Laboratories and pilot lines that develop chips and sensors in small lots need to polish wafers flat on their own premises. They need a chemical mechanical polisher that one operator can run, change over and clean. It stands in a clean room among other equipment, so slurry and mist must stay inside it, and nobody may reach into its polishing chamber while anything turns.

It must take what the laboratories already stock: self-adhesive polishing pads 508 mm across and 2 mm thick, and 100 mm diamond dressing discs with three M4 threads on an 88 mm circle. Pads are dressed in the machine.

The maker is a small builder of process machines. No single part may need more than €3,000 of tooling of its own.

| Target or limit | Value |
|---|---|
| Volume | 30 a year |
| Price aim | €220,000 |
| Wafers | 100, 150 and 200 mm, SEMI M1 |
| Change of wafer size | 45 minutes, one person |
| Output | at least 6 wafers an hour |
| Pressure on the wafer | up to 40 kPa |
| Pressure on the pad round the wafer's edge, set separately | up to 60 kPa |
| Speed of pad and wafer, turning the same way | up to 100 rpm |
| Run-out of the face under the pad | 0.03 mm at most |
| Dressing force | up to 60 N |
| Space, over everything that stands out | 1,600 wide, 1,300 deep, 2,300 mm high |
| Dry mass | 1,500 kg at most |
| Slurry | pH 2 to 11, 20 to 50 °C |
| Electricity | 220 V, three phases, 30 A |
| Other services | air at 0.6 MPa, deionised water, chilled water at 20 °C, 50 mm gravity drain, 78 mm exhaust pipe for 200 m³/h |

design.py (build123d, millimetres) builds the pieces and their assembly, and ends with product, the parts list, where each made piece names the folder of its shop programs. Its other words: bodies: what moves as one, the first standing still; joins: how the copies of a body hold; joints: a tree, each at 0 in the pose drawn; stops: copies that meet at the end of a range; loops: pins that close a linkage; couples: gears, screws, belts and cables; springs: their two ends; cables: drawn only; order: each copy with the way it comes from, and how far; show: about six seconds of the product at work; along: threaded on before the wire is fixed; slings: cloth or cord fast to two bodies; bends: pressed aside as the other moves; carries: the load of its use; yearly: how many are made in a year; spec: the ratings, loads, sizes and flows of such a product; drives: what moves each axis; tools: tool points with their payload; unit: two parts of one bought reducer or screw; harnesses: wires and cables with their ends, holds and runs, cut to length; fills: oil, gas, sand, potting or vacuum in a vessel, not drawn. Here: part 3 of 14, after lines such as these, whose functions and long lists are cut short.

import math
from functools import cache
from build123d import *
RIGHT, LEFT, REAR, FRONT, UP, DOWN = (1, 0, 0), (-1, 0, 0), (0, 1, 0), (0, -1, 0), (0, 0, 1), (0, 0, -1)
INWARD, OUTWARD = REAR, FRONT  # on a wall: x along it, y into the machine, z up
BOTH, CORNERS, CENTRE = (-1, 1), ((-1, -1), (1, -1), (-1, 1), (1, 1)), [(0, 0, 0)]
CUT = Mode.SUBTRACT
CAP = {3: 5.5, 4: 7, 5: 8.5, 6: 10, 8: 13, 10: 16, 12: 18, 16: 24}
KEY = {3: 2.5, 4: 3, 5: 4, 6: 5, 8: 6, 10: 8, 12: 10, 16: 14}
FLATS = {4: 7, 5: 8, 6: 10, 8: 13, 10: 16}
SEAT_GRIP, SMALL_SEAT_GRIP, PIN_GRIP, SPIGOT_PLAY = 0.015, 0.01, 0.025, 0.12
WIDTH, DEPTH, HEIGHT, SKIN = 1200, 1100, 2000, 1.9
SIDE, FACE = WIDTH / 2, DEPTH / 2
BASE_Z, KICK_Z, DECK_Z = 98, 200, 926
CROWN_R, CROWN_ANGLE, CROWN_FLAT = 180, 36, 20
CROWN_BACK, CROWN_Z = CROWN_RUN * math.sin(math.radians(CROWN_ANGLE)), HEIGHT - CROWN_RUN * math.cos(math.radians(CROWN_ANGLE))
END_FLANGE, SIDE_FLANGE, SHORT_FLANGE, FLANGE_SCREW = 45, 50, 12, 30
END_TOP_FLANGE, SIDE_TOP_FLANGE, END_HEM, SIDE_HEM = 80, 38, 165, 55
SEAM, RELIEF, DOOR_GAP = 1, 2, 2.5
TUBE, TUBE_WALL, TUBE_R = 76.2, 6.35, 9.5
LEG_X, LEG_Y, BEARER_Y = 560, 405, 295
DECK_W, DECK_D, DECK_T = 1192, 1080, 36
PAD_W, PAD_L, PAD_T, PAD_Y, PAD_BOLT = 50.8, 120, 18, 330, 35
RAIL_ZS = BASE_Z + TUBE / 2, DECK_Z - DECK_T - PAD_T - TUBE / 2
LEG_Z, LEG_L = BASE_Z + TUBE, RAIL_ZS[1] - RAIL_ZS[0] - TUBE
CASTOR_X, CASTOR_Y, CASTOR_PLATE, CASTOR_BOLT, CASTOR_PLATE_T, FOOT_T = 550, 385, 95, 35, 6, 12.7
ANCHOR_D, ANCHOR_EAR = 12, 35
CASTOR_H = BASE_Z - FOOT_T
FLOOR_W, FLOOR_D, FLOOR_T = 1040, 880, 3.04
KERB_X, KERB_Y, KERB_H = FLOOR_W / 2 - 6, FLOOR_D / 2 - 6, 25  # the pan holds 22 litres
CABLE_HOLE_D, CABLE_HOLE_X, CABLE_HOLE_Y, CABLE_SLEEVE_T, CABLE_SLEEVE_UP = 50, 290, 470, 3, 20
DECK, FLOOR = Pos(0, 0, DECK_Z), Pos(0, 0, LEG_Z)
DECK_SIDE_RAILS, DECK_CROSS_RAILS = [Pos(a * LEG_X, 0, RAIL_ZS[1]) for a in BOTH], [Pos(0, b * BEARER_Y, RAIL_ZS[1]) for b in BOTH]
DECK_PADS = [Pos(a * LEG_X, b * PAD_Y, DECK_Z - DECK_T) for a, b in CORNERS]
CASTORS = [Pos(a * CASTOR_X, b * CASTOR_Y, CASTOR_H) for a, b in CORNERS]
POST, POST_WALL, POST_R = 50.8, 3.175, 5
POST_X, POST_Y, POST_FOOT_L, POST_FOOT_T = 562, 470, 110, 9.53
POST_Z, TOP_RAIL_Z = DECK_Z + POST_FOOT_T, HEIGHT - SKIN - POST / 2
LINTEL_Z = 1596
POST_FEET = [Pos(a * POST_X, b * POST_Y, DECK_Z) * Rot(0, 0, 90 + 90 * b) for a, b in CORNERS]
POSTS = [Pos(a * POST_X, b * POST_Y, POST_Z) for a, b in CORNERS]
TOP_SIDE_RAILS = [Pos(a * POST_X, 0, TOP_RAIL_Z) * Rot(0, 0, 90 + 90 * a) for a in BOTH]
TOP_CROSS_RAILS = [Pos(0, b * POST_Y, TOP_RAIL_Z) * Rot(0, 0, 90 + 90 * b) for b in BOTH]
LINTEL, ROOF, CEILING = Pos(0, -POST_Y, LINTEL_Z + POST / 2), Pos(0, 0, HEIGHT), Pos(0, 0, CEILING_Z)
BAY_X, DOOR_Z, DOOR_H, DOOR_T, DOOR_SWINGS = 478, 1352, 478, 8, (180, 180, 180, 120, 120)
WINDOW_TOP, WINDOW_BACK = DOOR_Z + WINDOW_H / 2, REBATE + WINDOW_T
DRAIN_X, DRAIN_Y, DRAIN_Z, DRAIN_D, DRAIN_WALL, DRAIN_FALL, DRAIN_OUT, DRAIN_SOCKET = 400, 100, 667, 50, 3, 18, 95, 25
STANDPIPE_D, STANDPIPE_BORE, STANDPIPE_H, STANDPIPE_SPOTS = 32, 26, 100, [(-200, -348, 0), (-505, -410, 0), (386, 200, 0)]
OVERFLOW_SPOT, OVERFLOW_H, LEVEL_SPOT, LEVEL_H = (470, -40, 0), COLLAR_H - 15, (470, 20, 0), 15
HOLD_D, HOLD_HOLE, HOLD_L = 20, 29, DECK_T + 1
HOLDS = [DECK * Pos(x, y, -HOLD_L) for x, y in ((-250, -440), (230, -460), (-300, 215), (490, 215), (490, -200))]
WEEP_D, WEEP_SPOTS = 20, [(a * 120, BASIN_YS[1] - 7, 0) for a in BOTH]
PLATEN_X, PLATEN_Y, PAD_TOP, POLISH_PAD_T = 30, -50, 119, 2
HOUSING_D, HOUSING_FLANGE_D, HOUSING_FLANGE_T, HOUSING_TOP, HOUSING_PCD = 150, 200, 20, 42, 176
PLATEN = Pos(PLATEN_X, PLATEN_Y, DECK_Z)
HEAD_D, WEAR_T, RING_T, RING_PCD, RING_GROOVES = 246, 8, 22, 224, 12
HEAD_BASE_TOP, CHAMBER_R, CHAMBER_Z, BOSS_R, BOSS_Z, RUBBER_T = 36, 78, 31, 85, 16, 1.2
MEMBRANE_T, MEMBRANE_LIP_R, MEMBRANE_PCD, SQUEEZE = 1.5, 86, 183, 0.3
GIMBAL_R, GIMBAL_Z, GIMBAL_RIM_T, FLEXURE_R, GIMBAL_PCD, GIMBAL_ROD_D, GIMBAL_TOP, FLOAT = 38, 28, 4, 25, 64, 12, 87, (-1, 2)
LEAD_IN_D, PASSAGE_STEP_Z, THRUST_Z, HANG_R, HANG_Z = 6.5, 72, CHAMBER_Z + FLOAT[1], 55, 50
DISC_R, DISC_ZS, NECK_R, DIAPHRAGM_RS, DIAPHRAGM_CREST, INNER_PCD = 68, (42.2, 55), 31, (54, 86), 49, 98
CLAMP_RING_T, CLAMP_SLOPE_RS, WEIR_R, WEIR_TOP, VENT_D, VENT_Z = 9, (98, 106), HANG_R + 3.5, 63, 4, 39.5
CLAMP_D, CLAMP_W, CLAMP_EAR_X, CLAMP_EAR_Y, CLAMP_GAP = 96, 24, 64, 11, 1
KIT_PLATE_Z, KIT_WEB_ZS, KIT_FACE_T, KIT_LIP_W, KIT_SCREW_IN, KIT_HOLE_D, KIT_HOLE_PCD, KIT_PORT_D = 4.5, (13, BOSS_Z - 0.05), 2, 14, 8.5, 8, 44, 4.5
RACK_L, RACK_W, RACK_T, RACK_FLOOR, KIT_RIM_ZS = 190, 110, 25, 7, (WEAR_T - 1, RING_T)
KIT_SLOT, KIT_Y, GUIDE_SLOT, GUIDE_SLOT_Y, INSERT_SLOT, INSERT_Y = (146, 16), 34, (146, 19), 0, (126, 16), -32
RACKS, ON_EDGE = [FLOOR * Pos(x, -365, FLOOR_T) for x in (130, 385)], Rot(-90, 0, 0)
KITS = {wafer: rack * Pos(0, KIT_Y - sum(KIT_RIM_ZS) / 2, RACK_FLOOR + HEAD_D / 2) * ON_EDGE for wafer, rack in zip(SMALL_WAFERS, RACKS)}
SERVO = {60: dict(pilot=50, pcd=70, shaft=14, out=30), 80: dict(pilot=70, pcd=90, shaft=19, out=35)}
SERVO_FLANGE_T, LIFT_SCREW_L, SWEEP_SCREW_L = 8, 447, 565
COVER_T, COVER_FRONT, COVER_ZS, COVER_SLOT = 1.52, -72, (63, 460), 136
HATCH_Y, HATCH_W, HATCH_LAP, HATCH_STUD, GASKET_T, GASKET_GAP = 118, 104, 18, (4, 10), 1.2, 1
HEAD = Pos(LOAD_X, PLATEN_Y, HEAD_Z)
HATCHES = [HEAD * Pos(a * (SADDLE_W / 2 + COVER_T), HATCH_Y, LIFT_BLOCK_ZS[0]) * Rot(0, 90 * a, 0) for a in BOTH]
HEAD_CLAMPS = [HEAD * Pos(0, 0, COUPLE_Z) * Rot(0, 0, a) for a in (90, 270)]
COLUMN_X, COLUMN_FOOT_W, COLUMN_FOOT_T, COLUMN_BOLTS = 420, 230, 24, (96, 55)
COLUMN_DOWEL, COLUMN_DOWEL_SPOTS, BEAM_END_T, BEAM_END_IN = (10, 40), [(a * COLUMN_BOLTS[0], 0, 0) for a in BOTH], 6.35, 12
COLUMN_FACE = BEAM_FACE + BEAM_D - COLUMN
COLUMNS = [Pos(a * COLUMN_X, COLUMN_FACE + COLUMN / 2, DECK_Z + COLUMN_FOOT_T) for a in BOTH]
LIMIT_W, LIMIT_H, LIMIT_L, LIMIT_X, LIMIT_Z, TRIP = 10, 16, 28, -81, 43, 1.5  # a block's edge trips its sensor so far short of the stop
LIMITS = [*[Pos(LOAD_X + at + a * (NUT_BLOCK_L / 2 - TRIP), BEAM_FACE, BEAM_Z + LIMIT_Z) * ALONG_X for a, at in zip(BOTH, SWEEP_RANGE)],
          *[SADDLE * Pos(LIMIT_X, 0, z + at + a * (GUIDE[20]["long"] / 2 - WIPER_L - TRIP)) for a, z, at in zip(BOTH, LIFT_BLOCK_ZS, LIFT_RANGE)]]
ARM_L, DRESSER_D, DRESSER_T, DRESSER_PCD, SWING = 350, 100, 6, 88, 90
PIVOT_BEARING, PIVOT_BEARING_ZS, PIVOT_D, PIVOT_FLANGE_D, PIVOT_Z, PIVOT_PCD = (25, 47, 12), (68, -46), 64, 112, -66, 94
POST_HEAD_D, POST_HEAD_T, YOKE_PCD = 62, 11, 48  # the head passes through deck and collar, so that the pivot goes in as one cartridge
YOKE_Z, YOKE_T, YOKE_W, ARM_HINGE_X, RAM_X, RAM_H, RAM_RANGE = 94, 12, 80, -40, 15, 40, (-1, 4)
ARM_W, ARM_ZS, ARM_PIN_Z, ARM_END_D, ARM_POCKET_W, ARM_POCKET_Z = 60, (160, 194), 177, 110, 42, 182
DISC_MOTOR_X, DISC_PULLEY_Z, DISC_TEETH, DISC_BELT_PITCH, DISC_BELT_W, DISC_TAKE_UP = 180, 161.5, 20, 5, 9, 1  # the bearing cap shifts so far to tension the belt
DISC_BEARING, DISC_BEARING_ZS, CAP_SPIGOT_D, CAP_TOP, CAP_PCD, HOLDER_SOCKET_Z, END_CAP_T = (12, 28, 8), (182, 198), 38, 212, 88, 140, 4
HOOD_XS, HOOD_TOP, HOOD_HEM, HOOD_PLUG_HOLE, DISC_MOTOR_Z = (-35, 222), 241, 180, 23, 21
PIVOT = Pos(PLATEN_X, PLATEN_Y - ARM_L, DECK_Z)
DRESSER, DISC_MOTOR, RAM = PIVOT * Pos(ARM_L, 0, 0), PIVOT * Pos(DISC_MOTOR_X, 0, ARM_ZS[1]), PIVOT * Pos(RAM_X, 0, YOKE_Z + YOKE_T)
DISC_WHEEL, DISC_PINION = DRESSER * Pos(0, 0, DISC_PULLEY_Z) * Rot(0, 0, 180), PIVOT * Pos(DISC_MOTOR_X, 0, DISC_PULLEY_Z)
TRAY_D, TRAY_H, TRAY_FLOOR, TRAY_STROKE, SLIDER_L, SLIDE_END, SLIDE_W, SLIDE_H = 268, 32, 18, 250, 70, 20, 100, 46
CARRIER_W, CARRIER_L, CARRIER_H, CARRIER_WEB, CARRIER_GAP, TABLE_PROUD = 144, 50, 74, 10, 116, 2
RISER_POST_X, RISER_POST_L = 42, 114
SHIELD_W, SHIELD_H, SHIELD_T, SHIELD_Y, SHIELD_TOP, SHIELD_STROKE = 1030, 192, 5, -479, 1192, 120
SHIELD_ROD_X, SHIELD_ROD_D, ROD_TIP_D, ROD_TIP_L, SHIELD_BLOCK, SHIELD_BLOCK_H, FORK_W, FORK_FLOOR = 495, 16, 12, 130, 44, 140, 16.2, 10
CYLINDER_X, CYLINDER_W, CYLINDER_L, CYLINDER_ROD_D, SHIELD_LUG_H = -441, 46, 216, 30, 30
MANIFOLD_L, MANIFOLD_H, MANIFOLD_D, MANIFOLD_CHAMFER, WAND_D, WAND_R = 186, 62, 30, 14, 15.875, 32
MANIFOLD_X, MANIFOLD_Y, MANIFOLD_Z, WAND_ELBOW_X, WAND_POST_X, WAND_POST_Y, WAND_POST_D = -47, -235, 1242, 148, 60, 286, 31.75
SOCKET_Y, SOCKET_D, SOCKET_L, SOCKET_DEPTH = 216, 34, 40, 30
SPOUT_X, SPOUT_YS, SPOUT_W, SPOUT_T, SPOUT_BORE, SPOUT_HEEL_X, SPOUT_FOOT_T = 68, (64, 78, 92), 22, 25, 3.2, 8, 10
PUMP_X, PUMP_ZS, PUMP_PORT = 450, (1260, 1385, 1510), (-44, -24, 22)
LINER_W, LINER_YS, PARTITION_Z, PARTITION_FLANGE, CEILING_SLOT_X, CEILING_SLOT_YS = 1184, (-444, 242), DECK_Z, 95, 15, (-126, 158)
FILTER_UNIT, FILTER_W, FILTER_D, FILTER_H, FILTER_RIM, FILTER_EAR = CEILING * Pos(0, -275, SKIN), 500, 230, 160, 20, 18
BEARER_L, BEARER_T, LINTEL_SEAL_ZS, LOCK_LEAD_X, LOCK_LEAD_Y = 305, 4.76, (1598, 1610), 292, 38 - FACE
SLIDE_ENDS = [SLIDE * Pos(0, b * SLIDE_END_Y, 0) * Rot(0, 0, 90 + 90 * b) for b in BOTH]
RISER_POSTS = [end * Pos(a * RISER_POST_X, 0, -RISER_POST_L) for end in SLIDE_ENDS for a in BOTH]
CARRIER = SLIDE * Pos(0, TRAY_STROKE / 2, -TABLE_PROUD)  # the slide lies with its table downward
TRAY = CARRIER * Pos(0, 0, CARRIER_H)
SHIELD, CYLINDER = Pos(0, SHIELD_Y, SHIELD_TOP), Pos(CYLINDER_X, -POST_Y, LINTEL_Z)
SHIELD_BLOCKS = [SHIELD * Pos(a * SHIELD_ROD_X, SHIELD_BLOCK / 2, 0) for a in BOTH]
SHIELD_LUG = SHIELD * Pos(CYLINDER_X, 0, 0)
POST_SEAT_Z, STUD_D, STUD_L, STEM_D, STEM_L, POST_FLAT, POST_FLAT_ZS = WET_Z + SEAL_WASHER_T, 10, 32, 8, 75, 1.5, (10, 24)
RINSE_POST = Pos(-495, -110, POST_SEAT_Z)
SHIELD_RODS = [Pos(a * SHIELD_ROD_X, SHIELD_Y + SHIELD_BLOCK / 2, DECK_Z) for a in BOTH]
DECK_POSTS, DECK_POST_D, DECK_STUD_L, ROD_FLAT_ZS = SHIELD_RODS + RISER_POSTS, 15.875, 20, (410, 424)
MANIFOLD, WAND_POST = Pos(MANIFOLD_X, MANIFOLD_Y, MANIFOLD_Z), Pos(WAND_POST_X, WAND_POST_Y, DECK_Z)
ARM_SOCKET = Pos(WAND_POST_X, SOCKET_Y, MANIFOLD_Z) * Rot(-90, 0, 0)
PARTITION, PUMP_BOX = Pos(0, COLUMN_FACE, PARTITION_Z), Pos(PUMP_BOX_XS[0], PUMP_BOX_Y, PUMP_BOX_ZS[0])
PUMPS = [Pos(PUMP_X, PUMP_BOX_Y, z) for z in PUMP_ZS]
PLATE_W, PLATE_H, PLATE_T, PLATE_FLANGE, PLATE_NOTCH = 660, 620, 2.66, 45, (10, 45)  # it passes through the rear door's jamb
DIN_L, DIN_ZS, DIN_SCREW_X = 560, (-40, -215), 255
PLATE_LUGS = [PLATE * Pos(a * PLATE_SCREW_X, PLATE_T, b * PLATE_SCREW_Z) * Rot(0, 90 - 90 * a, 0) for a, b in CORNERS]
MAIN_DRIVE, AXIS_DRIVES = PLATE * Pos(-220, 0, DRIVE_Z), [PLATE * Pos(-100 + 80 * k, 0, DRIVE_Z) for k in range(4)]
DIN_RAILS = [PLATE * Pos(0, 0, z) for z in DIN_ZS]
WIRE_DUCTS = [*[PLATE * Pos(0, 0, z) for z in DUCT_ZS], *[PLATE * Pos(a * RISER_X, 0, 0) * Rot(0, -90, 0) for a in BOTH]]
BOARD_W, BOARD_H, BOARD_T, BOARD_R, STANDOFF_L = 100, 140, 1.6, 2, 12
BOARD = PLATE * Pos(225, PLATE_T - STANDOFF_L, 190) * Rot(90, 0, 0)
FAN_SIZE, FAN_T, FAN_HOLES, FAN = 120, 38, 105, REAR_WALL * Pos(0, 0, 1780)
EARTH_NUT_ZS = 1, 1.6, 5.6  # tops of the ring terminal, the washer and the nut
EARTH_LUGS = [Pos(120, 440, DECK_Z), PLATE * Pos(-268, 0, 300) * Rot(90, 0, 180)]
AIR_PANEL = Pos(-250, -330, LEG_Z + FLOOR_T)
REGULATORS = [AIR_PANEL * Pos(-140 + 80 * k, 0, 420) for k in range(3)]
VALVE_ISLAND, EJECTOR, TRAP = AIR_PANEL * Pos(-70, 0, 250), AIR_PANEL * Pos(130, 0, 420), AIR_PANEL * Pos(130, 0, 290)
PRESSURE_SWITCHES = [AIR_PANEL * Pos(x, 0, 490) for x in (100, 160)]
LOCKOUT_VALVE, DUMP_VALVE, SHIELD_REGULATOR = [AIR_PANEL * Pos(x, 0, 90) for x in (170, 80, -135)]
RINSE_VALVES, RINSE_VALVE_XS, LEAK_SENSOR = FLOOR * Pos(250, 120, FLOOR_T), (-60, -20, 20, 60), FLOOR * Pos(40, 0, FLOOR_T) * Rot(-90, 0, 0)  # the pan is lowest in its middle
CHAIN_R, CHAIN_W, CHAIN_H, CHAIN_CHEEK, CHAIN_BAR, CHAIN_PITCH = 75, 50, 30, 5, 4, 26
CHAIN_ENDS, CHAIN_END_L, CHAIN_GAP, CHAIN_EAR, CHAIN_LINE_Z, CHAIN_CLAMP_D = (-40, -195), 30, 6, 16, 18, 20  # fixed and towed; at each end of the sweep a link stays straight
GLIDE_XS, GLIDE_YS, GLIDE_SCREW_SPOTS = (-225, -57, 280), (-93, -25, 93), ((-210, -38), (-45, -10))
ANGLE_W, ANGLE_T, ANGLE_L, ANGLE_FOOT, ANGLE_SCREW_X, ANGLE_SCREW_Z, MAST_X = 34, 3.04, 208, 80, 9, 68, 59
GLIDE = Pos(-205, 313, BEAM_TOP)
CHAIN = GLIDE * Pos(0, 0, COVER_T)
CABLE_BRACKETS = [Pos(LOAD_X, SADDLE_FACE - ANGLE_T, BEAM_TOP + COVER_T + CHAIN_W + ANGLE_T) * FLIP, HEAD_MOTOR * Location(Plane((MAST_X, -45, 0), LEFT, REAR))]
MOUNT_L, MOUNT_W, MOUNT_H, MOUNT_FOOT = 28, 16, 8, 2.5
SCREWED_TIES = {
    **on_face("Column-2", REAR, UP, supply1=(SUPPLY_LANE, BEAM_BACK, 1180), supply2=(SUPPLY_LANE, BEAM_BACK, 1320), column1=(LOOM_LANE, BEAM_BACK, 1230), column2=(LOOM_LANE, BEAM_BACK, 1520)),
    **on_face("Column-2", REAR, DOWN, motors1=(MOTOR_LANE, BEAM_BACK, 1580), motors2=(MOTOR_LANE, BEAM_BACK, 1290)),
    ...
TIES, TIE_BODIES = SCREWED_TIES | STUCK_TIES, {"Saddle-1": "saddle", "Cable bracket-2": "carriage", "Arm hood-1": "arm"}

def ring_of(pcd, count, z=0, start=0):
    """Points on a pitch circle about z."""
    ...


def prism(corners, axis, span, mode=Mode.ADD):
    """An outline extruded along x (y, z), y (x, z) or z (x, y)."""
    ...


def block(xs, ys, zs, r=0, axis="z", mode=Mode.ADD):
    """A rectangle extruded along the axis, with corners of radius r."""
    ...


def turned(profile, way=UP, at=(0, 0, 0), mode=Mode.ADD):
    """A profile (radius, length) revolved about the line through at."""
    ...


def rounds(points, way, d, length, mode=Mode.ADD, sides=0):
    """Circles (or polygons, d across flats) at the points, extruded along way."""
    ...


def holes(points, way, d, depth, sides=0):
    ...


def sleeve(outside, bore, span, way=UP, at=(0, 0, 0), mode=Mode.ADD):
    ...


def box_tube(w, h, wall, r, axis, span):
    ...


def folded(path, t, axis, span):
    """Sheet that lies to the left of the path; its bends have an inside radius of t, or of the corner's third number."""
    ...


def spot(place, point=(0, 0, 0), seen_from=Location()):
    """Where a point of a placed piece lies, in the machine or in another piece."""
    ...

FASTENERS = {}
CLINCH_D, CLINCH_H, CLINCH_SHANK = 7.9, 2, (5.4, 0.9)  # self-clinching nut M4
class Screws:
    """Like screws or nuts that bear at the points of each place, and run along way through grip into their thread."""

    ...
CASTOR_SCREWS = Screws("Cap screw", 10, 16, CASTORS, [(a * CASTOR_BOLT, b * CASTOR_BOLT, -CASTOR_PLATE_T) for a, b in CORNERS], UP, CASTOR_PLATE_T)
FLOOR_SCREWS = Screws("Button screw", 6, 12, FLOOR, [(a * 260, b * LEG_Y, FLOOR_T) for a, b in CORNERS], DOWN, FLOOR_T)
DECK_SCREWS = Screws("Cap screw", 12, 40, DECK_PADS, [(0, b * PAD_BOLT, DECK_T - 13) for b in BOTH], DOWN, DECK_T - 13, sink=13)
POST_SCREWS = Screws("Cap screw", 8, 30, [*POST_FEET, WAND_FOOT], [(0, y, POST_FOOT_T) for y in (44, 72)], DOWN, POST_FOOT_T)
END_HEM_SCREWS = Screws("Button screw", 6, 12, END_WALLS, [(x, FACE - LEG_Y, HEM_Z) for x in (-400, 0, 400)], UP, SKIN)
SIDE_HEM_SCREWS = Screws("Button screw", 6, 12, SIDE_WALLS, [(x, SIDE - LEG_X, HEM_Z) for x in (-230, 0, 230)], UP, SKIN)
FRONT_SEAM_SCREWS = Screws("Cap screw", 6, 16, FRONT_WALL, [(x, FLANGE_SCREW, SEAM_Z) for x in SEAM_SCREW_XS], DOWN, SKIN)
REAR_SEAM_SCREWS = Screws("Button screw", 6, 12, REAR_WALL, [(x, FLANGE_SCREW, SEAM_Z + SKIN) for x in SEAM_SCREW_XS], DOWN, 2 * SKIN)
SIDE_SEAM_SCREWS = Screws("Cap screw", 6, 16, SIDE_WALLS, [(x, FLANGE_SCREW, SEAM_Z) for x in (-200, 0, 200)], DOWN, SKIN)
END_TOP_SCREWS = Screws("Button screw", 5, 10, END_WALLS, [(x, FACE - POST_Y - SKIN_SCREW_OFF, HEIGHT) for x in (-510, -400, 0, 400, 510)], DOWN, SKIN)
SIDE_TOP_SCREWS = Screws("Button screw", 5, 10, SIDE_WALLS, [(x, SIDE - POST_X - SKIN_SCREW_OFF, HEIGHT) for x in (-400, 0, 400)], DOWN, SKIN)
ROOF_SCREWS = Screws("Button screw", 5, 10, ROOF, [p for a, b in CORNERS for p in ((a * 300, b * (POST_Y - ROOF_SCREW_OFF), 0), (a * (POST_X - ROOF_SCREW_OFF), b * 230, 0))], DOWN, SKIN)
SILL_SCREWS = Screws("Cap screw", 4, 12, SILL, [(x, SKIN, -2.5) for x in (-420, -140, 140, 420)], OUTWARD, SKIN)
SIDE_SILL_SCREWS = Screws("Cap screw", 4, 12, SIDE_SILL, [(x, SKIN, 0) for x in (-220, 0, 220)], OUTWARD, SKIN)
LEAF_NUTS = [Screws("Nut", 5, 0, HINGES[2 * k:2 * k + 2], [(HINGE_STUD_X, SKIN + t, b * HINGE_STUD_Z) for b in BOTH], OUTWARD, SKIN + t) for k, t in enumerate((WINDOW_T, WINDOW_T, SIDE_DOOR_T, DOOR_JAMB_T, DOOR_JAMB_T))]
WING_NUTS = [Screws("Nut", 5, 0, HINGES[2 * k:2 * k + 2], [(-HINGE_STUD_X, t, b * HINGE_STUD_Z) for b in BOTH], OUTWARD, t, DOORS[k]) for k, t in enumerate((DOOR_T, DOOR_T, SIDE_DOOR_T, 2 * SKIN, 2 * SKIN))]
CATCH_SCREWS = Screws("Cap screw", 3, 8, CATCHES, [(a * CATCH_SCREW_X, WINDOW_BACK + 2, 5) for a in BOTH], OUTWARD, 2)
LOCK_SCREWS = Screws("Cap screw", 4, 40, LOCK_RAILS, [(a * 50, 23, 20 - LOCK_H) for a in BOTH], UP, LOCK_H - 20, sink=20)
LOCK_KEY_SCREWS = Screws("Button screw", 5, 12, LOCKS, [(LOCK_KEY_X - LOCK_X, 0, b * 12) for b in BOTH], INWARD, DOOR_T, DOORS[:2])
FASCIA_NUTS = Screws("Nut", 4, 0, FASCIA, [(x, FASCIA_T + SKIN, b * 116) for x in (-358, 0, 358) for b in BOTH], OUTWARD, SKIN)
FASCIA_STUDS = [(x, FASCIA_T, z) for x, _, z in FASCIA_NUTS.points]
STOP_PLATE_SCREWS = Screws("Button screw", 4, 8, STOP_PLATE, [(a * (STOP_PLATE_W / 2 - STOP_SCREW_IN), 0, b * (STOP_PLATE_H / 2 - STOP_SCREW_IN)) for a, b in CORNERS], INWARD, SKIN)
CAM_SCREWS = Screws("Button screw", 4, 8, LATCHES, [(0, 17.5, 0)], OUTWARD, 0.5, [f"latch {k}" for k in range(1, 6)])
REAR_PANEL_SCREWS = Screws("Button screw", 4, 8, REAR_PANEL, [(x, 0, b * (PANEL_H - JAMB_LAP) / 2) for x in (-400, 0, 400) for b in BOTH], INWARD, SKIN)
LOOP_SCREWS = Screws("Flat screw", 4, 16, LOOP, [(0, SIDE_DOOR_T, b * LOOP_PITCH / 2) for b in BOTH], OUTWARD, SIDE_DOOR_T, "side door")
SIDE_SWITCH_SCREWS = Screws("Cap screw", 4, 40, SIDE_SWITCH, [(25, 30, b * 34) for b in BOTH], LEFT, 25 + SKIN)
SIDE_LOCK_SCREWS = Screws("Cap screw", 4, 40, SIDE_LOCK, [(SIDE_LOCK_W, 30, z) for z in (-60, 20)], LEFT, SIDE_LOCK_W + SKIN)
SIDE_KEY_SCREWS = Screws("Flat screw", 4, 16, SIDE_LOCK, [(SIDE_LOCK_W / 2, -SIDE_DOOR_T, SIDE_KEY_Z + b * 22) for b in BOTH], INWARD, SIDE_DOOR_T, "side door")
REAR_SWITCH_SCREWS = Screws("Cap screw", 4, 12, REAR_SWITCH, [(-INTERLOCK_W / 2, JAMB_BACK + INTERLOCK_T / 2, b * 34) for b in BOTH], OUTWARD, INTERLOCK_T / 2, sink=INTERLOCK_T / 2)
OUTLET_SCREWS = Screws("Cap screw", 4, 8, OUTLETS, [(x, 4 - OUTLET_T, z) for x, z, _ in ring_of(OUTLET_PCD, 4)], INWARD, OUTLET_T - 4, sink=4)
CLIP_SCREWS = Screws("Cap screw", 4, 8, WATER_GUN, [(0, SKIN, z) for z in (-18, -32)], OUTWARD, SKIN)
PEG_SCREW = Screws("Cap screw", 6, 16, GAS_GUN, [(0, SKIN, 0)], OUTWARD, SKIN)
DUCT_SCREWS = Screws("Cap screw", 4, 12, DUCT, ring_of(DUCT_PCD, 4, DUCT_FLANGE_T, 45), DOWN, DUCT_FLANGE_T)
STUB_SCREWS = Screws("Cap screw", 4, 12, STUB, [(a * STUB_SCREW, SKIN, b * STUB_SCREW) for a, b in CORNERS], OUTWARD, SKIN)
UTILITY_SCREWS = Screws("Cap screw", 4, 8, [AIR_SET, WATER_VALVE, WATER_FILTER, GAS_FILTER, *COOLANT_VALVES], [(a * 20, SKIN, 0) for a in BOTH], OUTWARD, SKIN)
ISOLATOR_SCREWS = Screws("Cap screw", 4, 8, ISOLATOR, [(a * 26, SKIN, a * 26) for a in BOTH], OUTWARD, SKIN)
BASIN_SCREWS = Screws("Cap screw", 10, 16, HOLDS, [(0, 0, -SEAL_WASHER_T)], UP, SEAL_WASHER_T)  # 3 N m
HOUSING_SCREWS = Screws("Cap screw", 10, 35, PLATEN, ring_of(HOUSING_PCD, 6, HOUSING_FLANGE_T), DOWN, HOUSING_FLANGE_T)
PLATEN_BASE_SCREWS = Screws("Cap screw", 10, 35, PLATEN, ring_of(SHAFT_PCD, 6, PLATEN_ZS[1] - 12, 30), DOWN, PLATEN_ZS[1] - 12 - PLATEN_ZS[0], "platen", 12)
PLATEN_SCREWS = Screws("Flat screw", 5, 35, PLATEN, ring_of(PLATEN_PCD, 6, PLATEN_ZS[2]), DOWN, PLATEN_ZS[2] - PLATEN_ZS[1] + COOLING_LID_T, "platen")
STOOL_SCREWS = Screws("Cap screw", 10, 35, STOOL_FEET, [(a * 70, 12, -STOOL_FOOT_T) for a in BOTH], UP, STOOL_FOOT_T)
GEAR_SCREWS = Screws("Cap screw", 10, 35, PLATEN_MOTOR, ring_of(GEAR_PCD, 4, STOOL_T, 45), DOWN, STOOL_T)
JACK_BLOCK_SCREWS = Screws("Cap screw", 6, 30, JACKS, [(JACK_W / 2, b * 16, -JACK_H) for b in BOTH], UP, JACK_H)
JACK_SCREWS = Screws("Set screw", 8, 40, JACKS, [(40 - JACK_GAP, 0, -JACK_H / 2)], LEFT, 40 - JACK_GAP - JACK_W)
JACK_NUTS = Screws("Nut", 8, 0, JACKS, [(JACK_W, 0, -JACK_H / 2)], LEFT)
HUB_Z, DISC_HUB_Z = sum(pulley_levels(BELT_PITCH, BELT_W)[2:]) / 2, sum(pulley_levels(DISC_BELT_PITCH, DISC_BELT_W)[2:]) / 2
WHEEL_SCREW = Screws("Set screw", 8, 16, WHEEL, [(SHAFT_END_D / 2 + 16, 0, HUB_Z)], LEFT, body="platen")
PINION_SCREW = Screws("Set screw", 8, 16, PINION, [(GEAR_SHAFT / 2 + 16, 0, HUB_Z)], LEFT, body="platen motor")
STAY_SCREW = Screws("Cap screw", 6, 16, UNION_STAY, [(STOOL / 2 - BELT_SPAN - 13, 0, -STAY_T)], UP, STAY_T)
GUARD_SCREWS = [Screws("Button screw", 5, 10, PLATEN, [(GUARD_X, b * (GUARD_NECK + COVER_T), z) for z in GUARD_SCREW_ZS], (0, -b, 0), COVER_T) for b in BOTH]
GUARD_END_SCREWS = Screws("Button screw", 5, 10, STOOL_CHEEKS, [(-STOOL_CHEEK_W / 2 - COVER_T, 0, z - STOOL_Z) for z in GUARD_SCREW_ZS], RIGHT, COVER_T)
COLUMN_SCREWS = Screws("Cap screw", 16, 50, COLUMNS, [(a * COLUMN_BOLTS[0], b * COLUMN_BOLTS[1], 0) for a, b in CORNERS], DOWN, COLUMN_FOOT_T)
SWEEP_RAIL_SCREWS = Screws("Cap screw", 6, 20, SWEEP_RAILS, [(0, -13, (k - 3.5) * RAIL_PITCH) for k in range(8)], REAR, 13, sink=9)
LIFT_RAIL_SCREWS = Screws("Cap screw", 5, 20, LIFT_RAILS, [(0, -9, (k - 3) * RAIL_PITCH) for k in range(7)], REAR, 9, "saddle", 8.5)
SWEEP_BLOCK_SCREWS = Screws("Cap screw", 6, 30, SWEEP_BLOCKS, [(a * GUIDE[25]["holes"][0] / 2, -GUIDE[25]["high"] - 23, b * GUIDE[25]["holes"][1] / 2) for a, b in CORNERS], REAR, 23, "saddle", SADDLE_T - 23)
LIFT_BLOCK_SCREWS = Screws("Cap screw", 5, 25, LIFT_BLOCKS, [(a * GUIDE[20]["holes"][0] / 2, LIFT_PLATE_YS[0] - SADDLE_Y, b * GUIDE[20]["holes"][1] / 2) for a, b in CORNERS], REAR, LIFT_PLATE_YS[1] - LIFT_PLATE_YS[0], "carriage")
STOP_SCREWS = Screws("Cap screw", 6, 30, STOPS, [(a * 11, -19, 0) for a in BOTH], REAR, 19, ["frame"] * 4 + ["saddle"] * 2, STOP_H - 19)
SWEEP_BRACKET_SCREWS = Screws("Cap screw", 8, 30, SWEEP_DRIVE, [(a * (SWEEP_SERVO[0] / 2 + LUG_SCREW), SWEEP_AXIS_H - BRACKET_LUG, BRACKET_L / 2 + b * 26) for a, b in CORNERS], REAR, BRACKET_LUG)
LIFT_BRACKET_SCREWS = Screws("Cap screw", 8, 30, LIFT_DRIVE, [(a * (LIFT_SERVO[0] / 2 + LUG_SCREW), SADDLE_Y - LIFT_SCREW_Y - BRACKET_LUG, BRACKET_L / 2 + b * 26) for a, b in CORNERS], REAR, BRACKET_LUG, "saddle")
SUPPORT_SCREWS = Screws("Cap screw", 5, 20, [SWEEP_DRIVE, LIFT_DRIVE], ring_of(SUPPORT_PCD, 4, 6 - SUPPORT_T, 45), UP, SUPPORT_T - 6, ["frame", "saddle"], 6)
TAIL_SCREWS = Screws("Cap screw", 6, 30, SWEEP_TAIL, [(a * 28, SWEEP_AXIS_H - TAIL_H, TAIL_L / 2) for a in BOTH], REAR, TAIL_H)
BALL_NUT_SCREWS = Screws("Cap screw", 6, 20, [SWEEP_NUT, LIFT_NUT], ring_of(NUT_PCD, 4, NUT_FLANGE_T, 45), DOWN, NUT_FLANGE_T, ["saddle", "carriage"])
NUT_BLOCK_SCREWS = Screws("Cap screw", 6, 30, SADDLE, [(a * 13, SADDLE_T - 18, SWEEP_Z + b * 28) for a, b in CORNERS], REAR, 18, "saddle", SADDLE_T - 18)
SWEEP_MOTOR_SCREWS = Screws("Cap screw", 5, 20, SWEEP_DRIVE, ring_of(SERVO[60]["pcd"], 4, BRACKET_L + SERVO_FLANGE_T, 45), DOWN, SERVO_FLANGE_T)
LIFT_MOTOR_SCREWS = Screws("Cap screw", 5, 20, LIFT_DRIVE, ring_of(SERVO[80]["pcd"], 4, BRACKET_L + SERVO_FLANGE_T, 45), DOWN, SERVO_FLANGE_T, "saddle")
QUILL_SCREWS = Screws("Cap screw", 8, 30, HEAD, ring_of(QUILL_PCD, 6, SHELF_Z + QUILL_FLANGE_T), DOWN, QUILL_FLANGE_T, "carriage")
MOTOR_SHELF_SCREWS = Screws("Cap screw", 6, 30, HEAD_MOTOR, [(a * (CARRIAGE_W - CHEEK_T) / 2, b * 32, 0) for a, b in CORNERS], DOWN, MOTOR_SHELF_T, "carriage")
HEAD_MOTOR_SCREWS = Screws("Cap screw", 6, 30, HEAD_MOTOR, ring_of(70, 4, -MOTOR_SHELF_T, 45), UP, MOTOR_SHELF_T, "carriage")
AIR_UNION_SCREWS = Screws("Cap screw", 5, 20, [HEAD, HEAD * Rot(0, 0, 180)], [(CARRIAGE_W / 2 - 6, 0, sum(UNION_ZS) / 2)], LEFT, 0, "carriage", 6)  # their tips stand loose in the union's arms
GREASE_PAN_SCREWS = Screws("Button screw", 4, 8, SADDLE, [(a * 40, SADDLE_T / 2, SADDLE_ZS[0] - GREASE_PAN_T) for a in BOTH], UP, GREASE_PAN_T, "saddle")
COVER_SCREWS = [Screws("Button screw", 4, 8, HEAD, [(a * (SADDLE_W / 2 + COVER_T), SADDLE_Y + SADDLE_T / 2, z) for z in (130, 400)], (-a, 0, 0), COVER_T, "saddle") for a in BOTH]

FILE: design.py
HATCH_NUTS = Screws("Nut", HATCH_STUD[0], 0, HATCHES, [(a * (HATCH_W + HATCH_LAP) / 2, b * (HATCH_W + HATCH_LAP) / 2, GASKET_GAP + COVER_T) for a, b in CORNERS], DOWN, GASKET_GAP + 2 * COVER_T, "saddle")
HEAD_CLAMP_SCREWS = Screws("Cap screw", 5, 20, HEAD_CLAMPS, [(CLAMP_EAR_X - 7, CLAMP_EAR_Y, 0)], FRONT, CLAMP_EAR_Y + CLAMP_GAP, "head")

RING_SCREWS = Screws("Flat screw", 4, 30, HEAD, ring_of(RING_PCD, RING_GROOVES, HEAD_BASE_TOP + CLAMP_RING_T, 15), DOWN, HEAD_BASE_TOP + CLAMP_RING_T - RING_T, "ring")
MEMBRANE_SCREWS = Screws("Cap screw", 4, 40, HEAD, ring_of(MEMBRANE_PCD, 6, DISC_ZS[1] - 4), DOWN, DISC_ZS[1] - 4 - RING_T + MEMBRANE_T, "ring", 4)
DIAPHRAGM_SCREWS = Screws("Flat screw", 4, 25, HEAD, ring_of(MEMBRANE_PCD, 6, DISC_ZS[1], 30), DOWN, DISC_ZS[1] - HEAD_BASE_TOP, "ring")
KIT_SCREWS = {wafer: Screws("Flat screw", 3, 8, kit, ring_of(wafer - 2 * KIT_SCREW_IN, 6, KIT_WEB_ZS[1]), DOWN, KIT_WEB_ZS[1] - KIT_WEB_ZS[0] + MEMBRANE_T) for wafer, kit in KITS.items()}
RACK_SCREWS = Screws("Cap screw", 5, 20, RACKS, [(a * (RACK_L / 2 - 11), KIT_Y / 2, 16) for a in BOTH], DOWN, 16, sink=RACK_T - 16)
GIMBAL_SCREWS = Screws("Flat screw", 3, 8, HEAD, ring_of(GIMBAL_PCD, 6, GIMBAL_Z + GIMBAL_RIM_T), DOWN, GIMBAL_RIM_T, "ring")
INNER_RING_SCREWS = Screws("Flat screw", 4, 16, HEAD, ring_of(INNER_PCD, 6, THRUST_Z), UP, DISC_ZS[0] - THRUST_Z, "head")
PIVOT_SCREWS = Screws("Cap screw", 8, 30, PIVOT, ring_of(PIVOT_PCD, 4, PIVOT_Z + 12), UP, -PIVOT_Z - DECK_T - 12, sink=12)
SWING_MOTOR_SCREWS = Screws("Cap screw", 5, 20, PIVOT, ring_of(SERVO[60]["pcd"], 4, PIVOT_Z - SERVO_FLANGE_T, 45), UP, SERVO_FLANGE_T)
YOKE_SCREWS = Screws("Cap screw", 6, 16, PIVOT, ring_of(YOKE_PCD, 4, YOKE_Z + 6, 45), DOWN, 6, "yoke", YOKE_T - 6)
RAM_SCREWS = Screws("Cap screw", 5, 25, RAM, [(a * 20, a * 20, 15) for a in BOTH], DOWN, 15, "yoke", RAM_H - 15)
DISC_MOTOR_SCREWS = Screws("Cap screw", 4, 40, DISC_MOTOR, [(a * 16, b * 16, 33) for a, b in CORNERS], DOWN, 33, "arm", 7)
CAP_SCREWS = Screws("Cap screw", 5, 20, DRESSER, ring_of(CAP_PCD, 4, CAP_TOP - 8, 45), DOWN, CAP_TOP - 8 - ARM_ZS[1], "arm", 8)
LID_SCREWS = Screws("Button screw", 4, 8, PIVOT, [(DISC_MOTOR_X - 36, 0, ARM_ZS[0] - COVER_T), *[(ARM_L, b * 36, ARM_ZS[0] - COVER_T) for b in BOTH]], UP, COVER_T, "arm")
HOOD_SCREWS = [Screws("Button screw", 4, 8, PIVOT, [(x, b * (ARM_W / 2 + COVER_T), HOOD_HEM + 8) for x in (50, 140)], (0, -b, 0), COVER_T, "arm") for b in BOTH]
DISC_WHEEL_SCREW = Screws("Set screw", 4, 5, DISC_WHEEL, [(DISC_BEARING[0] / 2 + 4, 0, DISC_HUB_Z)], LEFT, body="disc")
DISC_PINION_SCREW = Screws("Set screw", 4, 5, DISC_PINION, [(DISC_BEARING[0] / 2 + 5, 0, DISC_HUB_Z)], LEFT, body="disc motor")
HOLDER_SCREW = Screws("Set screw", 4, 5, DRESSER, [(DISC_BEARING[0] / 2 + 4, 0, HOLDER_SOCKET_Z + 8)], LEFT, body="disc")
DRESSER_SCREWS = Screws("Cap screw", 4, 12, DRESSER, ring_of(DRESSER_PCD, 3, PAD_TOP + DRESSER_T + 8, 60), DOWN, 8, "disc")
SLIDE_SCREWS = Screws("Cap screw", 6, 30, RISER_POSTS, [(0, 0, RISER_POST_L + 18)], DOWN, 18, sink=SLIDE_H - 18)
CARRIER_SCREWS = Screws("Cap screw", 5, 20, CARRIER, [(a * 17, b * 17, -CARRIER_WEB) for a, b in CORNERS], UP, CARRIER_WEB, "tray")
TRAY_SCREWS = Screws("Cap screw", 5, 25, TRAY, [(a * (CARRIER_W + CARRIER_GAP) / 4, b * 18, TRAY_FLOOR) for a, b in CORNERS], DOWN, TRAY_FLOOR, "tray")
SLIDE_COVER_SCREWS = Screws("Button screw", 4, 8, SLIDE_ENDS, [(a * 20, -SLIDE_END / 2 - COVER_T, 10) for a in BOTH], REAR, COVER_T)
SHIELD_BLOCK_SCREWS = Screws("Button screw", 5, 16, SHIELD_BLOCKS, [(a * 13, -SHIELD_BLOCK / 2 - SHIELD_T, (a * 100 - SHIELD_BLOCK_H) / 2) for a in BOTH], REAR, SHIELD_T, "shield")
SHIELD_LUG_SCREWS = Screws("Button screw", 5, 16, SHIELD_LUG, [(a * 14, -SHIELD_T, -14) for a in BOTH], REAR, SHIELD_T, "shield")
CYLINDER_ROD_SCREW = Screws("Cap screw", 8, 30, SHIELD_LUG, [(0, -POST_Y - SHIELD_Y, -18)], UP, 18, "shield", SHIELD_LUG_H - 18)
CYLINDER_SCREWS = Screws("Cap screw", 6, 16, CYLINDER, [(a * 34, 0, -4) for a in BOTH], UP, 4)
PARTITION_SCREWS = Screws("Button screw", 6, 12, PARTITION, [(a * COLUMN_X, -SKIN, z - PARTITION_Z) for a in BOTH for z in (1166, PUMP_ZS[2])], REAR, SKIN)
CEILING_SCREWS = Screws("Button screw", 5, 10, CEILING, [(x, POST / 2 - POST_Y + SKIN, -18) for x in (-340, 0, 340)], FRONT, SKIN)
CEILING_LAP_SCREWS = Screws("Button screw", 4, 8, CEILING, [(x, COLUMN_FACE - PARTITION_FLANGE + 12, SKIN) for x in (320, 560)], DOWN, SKIN)
FILTER_SCREWS = Screws("Cap screw", 4, 8, FILTER_UNIT, [(a * (FILTER_W + FILTER_EAR) / 2, b * 90, 2) for a, b in CORNERS], DOWN, 2)
PUMP_SCREWS = Screws("Cap screw", 4, 8, PUMPS, [(0, -4, b * 50) for b in BOTH], REAR, 4)
WAND_SCREW = Screws("Set screw", 8, 16, WAND_POST, [(0, 0, MANIFOLD_Z - DECK_Z + WAND_D / 2 + 16)], DOWN)
SOCKET_SCREW = Screws("Set screw", 8, 16, ARM_SOCKET, [(0, -WAND_D / 2 - 16, SOCKET_DEPTH / 2)], REAR)
MANIFOLD_SCREW = Screws("Set screw", 8, 16, MANIFOLD, [(MANIFOLD_L / 2 - 20, 0, WAND_D / 2 + 16)], DOWN)
SPOUT_SCREWS = Screws("Cap screw", 5, 20, MANIFOLD, [(SPOUT_HEEL_X + x, MANIFOLD_D / 2 + SPOUT_FOOT_T, 0) for x in (8, 28)], FRONT, SPOUT_FOOT_T)
PLATE_SCREWS = Screws("Button screw", 6, 12, PLATE_LUGS, [(0, -PLATE_T, 0)], INWARD, PLATE_T)
DRIVE_SCREWS = Screws("Cap screw", 4, 8, [MAIN_DRIVE, *AXIS_DRIVES], [(0, -4, b * 92) for b in BOTH], INWARD, 4)
DIN_SCREWS = Screws("Button screw", 4, 8, DIN_RAILS + WIRE_DUCTS, [(a * DIN_SCREW_X, -1, 0) for a in BOTH], INWARD, 1)
AIR_PANEL_SCREWS = Screws("Button screw", 6, 12, AIR_PANEL, [(a * 170, 45, PLATE_T) for a in BOTH], DOWN, PLATE_T)
AIR_PART_SCREWS = Screws("Cap screw", 4, 8, [*REGULATORS, VALVE_ISLAND, EJECTOR, TRAP, *PRESSURE_SWITCHES, LOCKOUT_VALVE, DUMP_VALVE, SHIELD_REGULATOR], [(a * 18, PLATE_T, 0) for a in BOTH], OUTWARD, PLATE_T)
LIMIT_SCREWS = Screws("Cap screw", 3, 20, [*LIMITS, LEAK_SENSOR], [(0, 3 - LIMIT_H, b * 8) for b in BOTH], REAR, LIMIT_H - 3, ["frame", "frame", "saddle", "saddle", "frame"], 3)
BOARD_SCREWS = Screws("Cap screw", 3, 8, BOARD, [(a * (BOARD_W / 2 - 5), b * (BOARD_H / 2 - 5), BOARD_T) for a, b in CORNERS], DOWN, BOARD_T)
FAN_SCREWS = Screws("Button screw", 4, 8, FAN, [(a * FAN_HOLES / 2, 0, b * FAN_HOLES / 2) for a, b in CORNERS], INWARD, SKIN)
EARTH_SCREWS = Screws("Button screw", 5, 16, EARTH_LUGS, [(0, 0, EARTH_NUT_ZS[2] + 2)], DOWN, EARTH_NUT_ZS[2] + 2)  # they serve as the studs of deck and plate
TIE_SCREWS = {name: Screws("Button screw", 4, 8, place, [(0, 0, MOUNT_FOOT)], DOWN, MOUNT_FOOT, TIE_BODIES.get(host, "frame")) for name, (host, place) in SCREWED_TIES.items()}
HOOD_TIE_NUT = Screws("Nut", 4, 0, TIES["arm"][1], [(0, 0, -COVER_T)], UP, COVER_T, "arm")
TOW_SCREWS = Screws("Button screw", 5, 10, CABLE_BRACKETS[0], [(a * ANGLE_SCREW_X, 0, ANGLE_SCREW_Z) for a in BOTH], REAR, ANGLE_T, "saddle")
MAST_SCREWS = Screws("Button screw", 5, 16, CABLE_BRACKETS[1], [(a * ANGLE_SCREW_X, ANGLE_T, ANGLE_SCREW_Z) for a in BOTH], FRONT, ANGLE_T, "carriage")
GLIDE_SCREWS = Screws("Button screw", 4, 8, GLIDE, [(x, y, COVER_T) for x, y in GLIDE_SCREW_SPOTS], DOWN, COVER_T)
CHAIN_FOOT_SCREWS = Screws("Cap screw", 4, 12, CHAIN, [(CHAIN_ENDS[0] + a * 8, CHAIN_R - CHAIN_H / 2 - CHAIN_EAR / 2, CHAIN_CHEEK) for a in BOTH], DOWN, CHAIN_CHEEK + COVER_T)
CHAIN_TOW_SCREWS = Screws("Cap screw", 4, 12, CHAIN, [(CHAIN_ENDS[1] + a * 8, -CHAIN_R, CHAIN_W + ANGLE_T) for a in BOTH], DOWN, ANGLE_T, "saddle")
RINSE_VALVE_SCREWS = Screws("Button screw", 5, 10, RINSE_VALVES, [(a * 70, a * 36, 4) for a in BOTH], DOWN, 4)
CLINCHED = {"Front skin-1": OUTLET_SCREWS, "Panel jamb-2": REAR_PANEL_SCREWS, "Apron-1": STOP_PLATE_SCREWS, "Roof-1": DUCT_SCREWS, "Partition-1": CEILING_LAP_SCREWS, "Pump box face-1": PUMP_SCREWS, "Ceiling-1": FILTER_SCREWS}
CLINCH_NUTS = [(sheet, place) for sheet, screws in CLINCHED.items() for place in screws.nuts()]


def tie_holes(piece, places, wall=None):
    """Tapped holes for the tie mounts that stand on any copy of the piece."""
    for name, (host, _) in SCREWED_TIES.items():
        kind, number = host.rsplit("-", 1)
        if kind == piece:
            TIE_SCREWS[name].tap(places[int(number) - 1], wall=wall)


def make_clinch_nut():
    with BuildPart() as part:
        sleeve(CLINCH_D, 4, (0, CLINCH_H))
        sleeve(CLINCH_SHANK[0], 4, (-CLINCH_SHANK[1], 0))
    return part.part


@cache
def make_fastener(piece):
    kind, size = piece.rsplit(" M", 1)
    d, length = [int(v) for v in (size + "x0").split("x")[:2]]
    with BuildPart() as part:
        if kind == "Nut":
            rounds(CENTRE, UP, FLATS[d], {4: 3.2, 5: 4.7, 8: 6.8}[d], sides=6)
            holes(CENTRE, UP, d, d)
        else:
            rounds(CENTRE, DOWN, d, length)
        if kind == "Cap screw":
            rounds(CENTRE, UP, CAP[d], d)
            holes([(0, 0, d)], DOWN, KEY[d], 0.55 * d, 6)
        if kind == "Button screw":
            r, h = {4: 3.8, 5: 4.75, 6: 5.25}[d], 0.55 * d
            turned([(0, 0), (r, 0), (r, 0.2 * h), (0.55 * r, h), (0, h)])
            holes([(0, 0, h)], DOWN, KEY[d - 1], 0.7 * h, 6)
        if kind == "Flat screw":
            turned([(0, 0), (1.12 * d, 0), (0, -1.12 * d)])
            holes(CENTRE, DOWN, KEY[d] - 0.5, 0.4 * d, 6)
        if kind == "Set screw":
            holes(CENTRE, DOWN, d / 2, d / 2, 6)
    return part.part

def fasteners(piece):
    return [place * make_fastener(piece) for _, _, place in FASTENERS[piece]]


# ---------------------------------------------------------------- frames and deck

def make_base_side_rail():
    with BuildPart() as part:
        box_tube(TUBE, TUBE, TUBE_WALL, TUBE_R, "y", 2 * LEG_Y + TUBE)
        SIDE_HEM_SCREWS.tap(Pos(-LEG_X, 0, RAIL_ZS[0]), [0], TUBE_WALL)
    return part.part


def make_base_cross_rail():
    with BuildPart() as part:
        box_tube(TUBE, TUBE, TUBE_WALL, TUBE_R, "x", 2 * LEG_X - TUBE)
        for screws in (END_HEM_SCREWS, FLOOR_SCREWS):
            screws.tap(Pos(0, -LEG_Y, RAIL_ZS[0]), [0], TUBE_WALL)
    return part.part


def make_deck_side_rail():
    with BuildPart() as part:
        box_tube(TUBE, TUBE, TUBE_WALL, TUBE_R, "y", 2 * LEG_Y + TUBE)
        tie_holes("Deck side rail", DECK_SIDE_RAILS, TUBE_WALL)
    return part.part


def make_deck_cross_rail():
    with BuildPart() as part:
        box_tube(TUBE, TUBE, TUBE_WALL, TUBE_R, "x", 2 * LEG_X - TUBE)
        holes([(a * 480, 0, 0) for a in BOTH], DOWN, 5.5, TUBE)  # weld vents
        tie_holes("Deck cross rail", DECK_CROSS_RAILS, TUBE_WALL)
    return part.part


def make_leg():
    with BuildPart() as part:
        box_tube(TUBE, TUBE, TUBE_WALL, TUBE_R, "z", (0, LEG_L))
        holes([(0, 0, TUBE)], REAR, 6, TUBE)  # weld vent
    return part.part


def make_tube_plug():
    inside, r = TUBE - 2 * TUBE_WALL + 0.08, TUBE_R - TUBE_WALL
    with BuildPart() as part:
        block(TUBE - 1, (-1.5, 0), TUBE - 1, TUBE_R, "y")
        block(inside, (0, 18), inside, r, "y")  # ribs
        block(inside - 5, (0, 18), inside - 5, r, "y", CUT)
    return part.part


def make_deck_pad():
    with BuildPart() as part:
        block(PAD_W, PAD_L, (-PAD_T, 0))
        DECK_SCREWS.tap(DECK_PADS[0], [0], PAD_T)
    return part.part


def make_foot_plate():
    with BuildPart() as part:
        block(CASTOR_PLATE, (-CASTOR_PLATE / 2, CASTOR_PLATE / 2 + ANCHOR_EAR), (0, FOOT_T), 4)
        holes([(0, (CASTOR_PLATE + ANCHOR_EAR) / 2, 0)], UP, ANCHOR_D, FOOT_T)  # M12 for the site's seismic tie-down
        CASTOR_SCREWS.tap(CASTORS[0], [0], FOOT_T)
    return part.part


def make_castor():
    """A levelling castor, standing on its rubber foot. Any two of the four bear the whole machine."""
    with BuildPart() as part:
        block(CASTOR_PLATE, CASTOR_PLATE, (-CASTOR_PLATE_T, 0), 6)
        rounds(CENTRE, DOWN, 76, 18)
        prism([(-48, -18, 8), (-48, -60, 4), (40, -62, 10), (46, -32, 10), (32, -18)], "x", 50)
        rounds([(-26, 30, 33 - CASTOR_H)], RIGHT, 60, 52)
        turned([(0, 0), (28, 0), (28, 8), (20, 15), (10, 15), (10, 28), (0, 28)], UP, (0, -22, -CASTOR_H))
        sleeve(56, 0, (-50, -41), UP, (0, -22, 0))
        CASTOR_SCREWS.clear(CASTORS[0], [0])
    return part.part


def make_floor_pan():
    with BuildPart() as part:
        block(FLOOR_W, FLOOR_D, (0, FLOOR_T), 5)
        FLOOR_SCREWS.clear(FLOOR)
        for screws in (AIR_PANEL_SCREWS, RINSE_VALVE_SCREWS, RACK_SCREWS):
            screws.tap(FLOOR, wall=FLOOR_T)
        LIMIT_SCREWS.tap(FLOOR, [4], FLOOR_T)
    return part.part


def make_floor_kerb():
    """Two of these, seal-welded to the pan and to each other, make its rim."""
    with BuildPart() as part:
        folded([(FLOOR_T - KERB_X, -KERB_Y), (KERB_X, -KERB_Y), (KERB_X, KERB_Y)], FLOOR_T, "z", (FLOOR_T, FLOOR_T + KERB_H))
    return part.part


def on_deck(*places):
    return [(*spot(place)[:2], 0) for place in places]


def make_deck():
    with BuildPart() as part:
        block(DECK_W, DECK_D, (-DECK_T, 0), 10)
        holes([spot(PLATEN, seen_from=DECK)], DOWN, HOUSING_D, DECK_T)
        holes([spot(PIVOT, seen_from=DECK)], DOWN, PIVOT_D, DECK_T)
        holes([(DRAIN_X, DRAIN_Y, 0)], DOWN, DRAIN_D + 14, DECK_T)
        holes([(a * CABLE_HOLE_X, CABLE_HOLE_Y, 0) for a in BOTH], DOWN, CABLE_HOLE_D + 0.2, DECK_T)
        holes(WEEP_SPOTS, DOWN, WEEP_D, DECK_T)  # what misses the basin falls into the floor pan, and trips its leak sensor
        holes([*STANDPIPE_SPOTS, LEVEL_SPOT, *on_deck(DRESSER, RINSE_POST)], DOWN, STANDPIPE_BORE, DECK_T)
        holes([OVERFLOW_SPOT], DOWN, STANDPIPE_D + 8, DECK_T)
        holes(on_deck(*HOLDS), DOWN, HOLD_HOLE, DECK_T)
        holes(on_deck(*DECK_POSTS), DOWN, STUD_D, DECK_T)
        holes([(a * 490, b * 490, 0) for a, b in CORNERS], DOWN, 16, DECK_T)  # M16 for eye bolts
        holes([(*spot(column, p)[:2], 0) for column in COLUMNS for p in COLUMN_DOWEL_SPOTS], DOWN, COLUMN_DOWEL[0] - PIN_GRIP, DECK_T)
        DECK_SCREWS.clear(DECK)
        for screws in (COLUMN_SCREWS, HOUSING_SCREWS):
            screws.tap(DECK, wall=DECK_T)
        for screws in (POST_SCREWS, FRONT_SEAM_SCREWS, REAR_SEAM_SCREWS, SIDE_SEAM_SCREWS, STOOL_SCREWS, JACK_BLOCK_SCREWS, PIVOT_SCREWS):
            screws.tap(DECK)
        EARTH_SCREWS.tap(DECK, [0])
        tie_holes("Deck", [DECK])
    return part.part


def make_cable_sleeve():
    """It stands proud of the deck, so that no water follows the cables down."""
    with BuildPart() as part:
        sleeve(CABLE_HOLE_D, CABLE_HOLE_D - 2 * CABLE_SLEEVE_T, (-DECK_T, CABLE_SLEEVE_UP))
    return part.part


def make_post_foot():
    with BuildPart() as part:
        block(POST, (-POST / 2, POST_FOOT_L - POST / 2), (0, POST_FOOT_T), POST_R)
        POST_SCREWS.clear(POST_FEET[0], [0])
        holes(CENTRE, UP, 10, POST_FOOT_T)  # weld vent
    return part.part


def make_post():
    with BuildPart() as part:
        box_tube(POST, POST, POST_WALL, POST_R, "z", (0, TOP_RAIL_Z - POST / 2 - POST_Z))
    return part.part

def make_switch_post():
    with BuildPart() as part:
        add(make_post())
        for screws in (SIDE_SWITCH_SCREWS, SIDE_LOCK_SCREWS):
            screws.tap(POSTS[1], wall=POST_WALL)
    return part.part


def make_top_side_rail():
    with BuildPart() as part:
        box_tube(POST, POST, POST_WALL, POST_R, "y", 2 * POST_Y + POST)
        for screws in (SIDE_TOP_SCREWS, ROOF_SCREWS):
            screws.tap(TOP_SIDE_RAILS[0], [0], POST_WALL)
    return part.part


def make_top_cross_rail():
    with BuildPart() as part:
        box_tube(POST, POST, POST_WALL, POST_R, "x", 2 * POST_X - POST)
        for screws in (END_TOP_SCREWS, ROOF_SCREWS):
            screws.tap(TOP_CROSS_RAILS[0], [0], POST_WALL)
    return part.part


def make_lintel():
    with BuildPart() as part:
        box_tube(POST, POST, POST_WALL, POST_R, "x", 2 * POST_X - POST)
        for screws in (CYLINDER_SCREWS, CEILING_SCREWS):
            screws.tap(LINTEL, wall=POST_WALL)
        holes([(*spot(rod, seen_from=LINTEL)[:2], -POST / 2) for rod in SHIELD_RODS], UP, ROD_TIP_D + 0.5, POST)
    return part.part


def make_ceiling_bearer():
    """It stands out from the left post, and carries the ceiling in front of its slot."""
    with BuildPart() as part:
        prism([(0, 0), (0, -POST), (BEARER_L, -15, 5), (BEARER_L, 0, 2)], "x", BEARER_T)
    return part.part


def make_lintel_seal():
    """Foam that shuts the gap between lintel and window frame; the locks' leads pass through it."""
    with BuildPart() as part:
        block(2 * (BAY_X - RELIEF), (WINDOW_BACK - FACE - 2, -POST_Y - POST / 2), LINTEL_SEAL_ZS)
        holes([(a * LOCK_LEAD_X, LOCK_LEAD_Y, LINTEL_Z) for a in BOTH], UP, 7, POST)
    return part.part


# ---------------------------------------------------------------- skins

CROWN = [(END_TOP_FLANGE, HEIGHT), (CROWN_BACK, HEIGHT), (0, CROWN_Z, CROWN_R)]
THROUGH = (-1, 2 * SKIN)
END_W, SIDE_FLANGE_L = WIDTH - 2 * SKIN, DEPTH - 2 * (SHORT_FLANGE + SEAM)
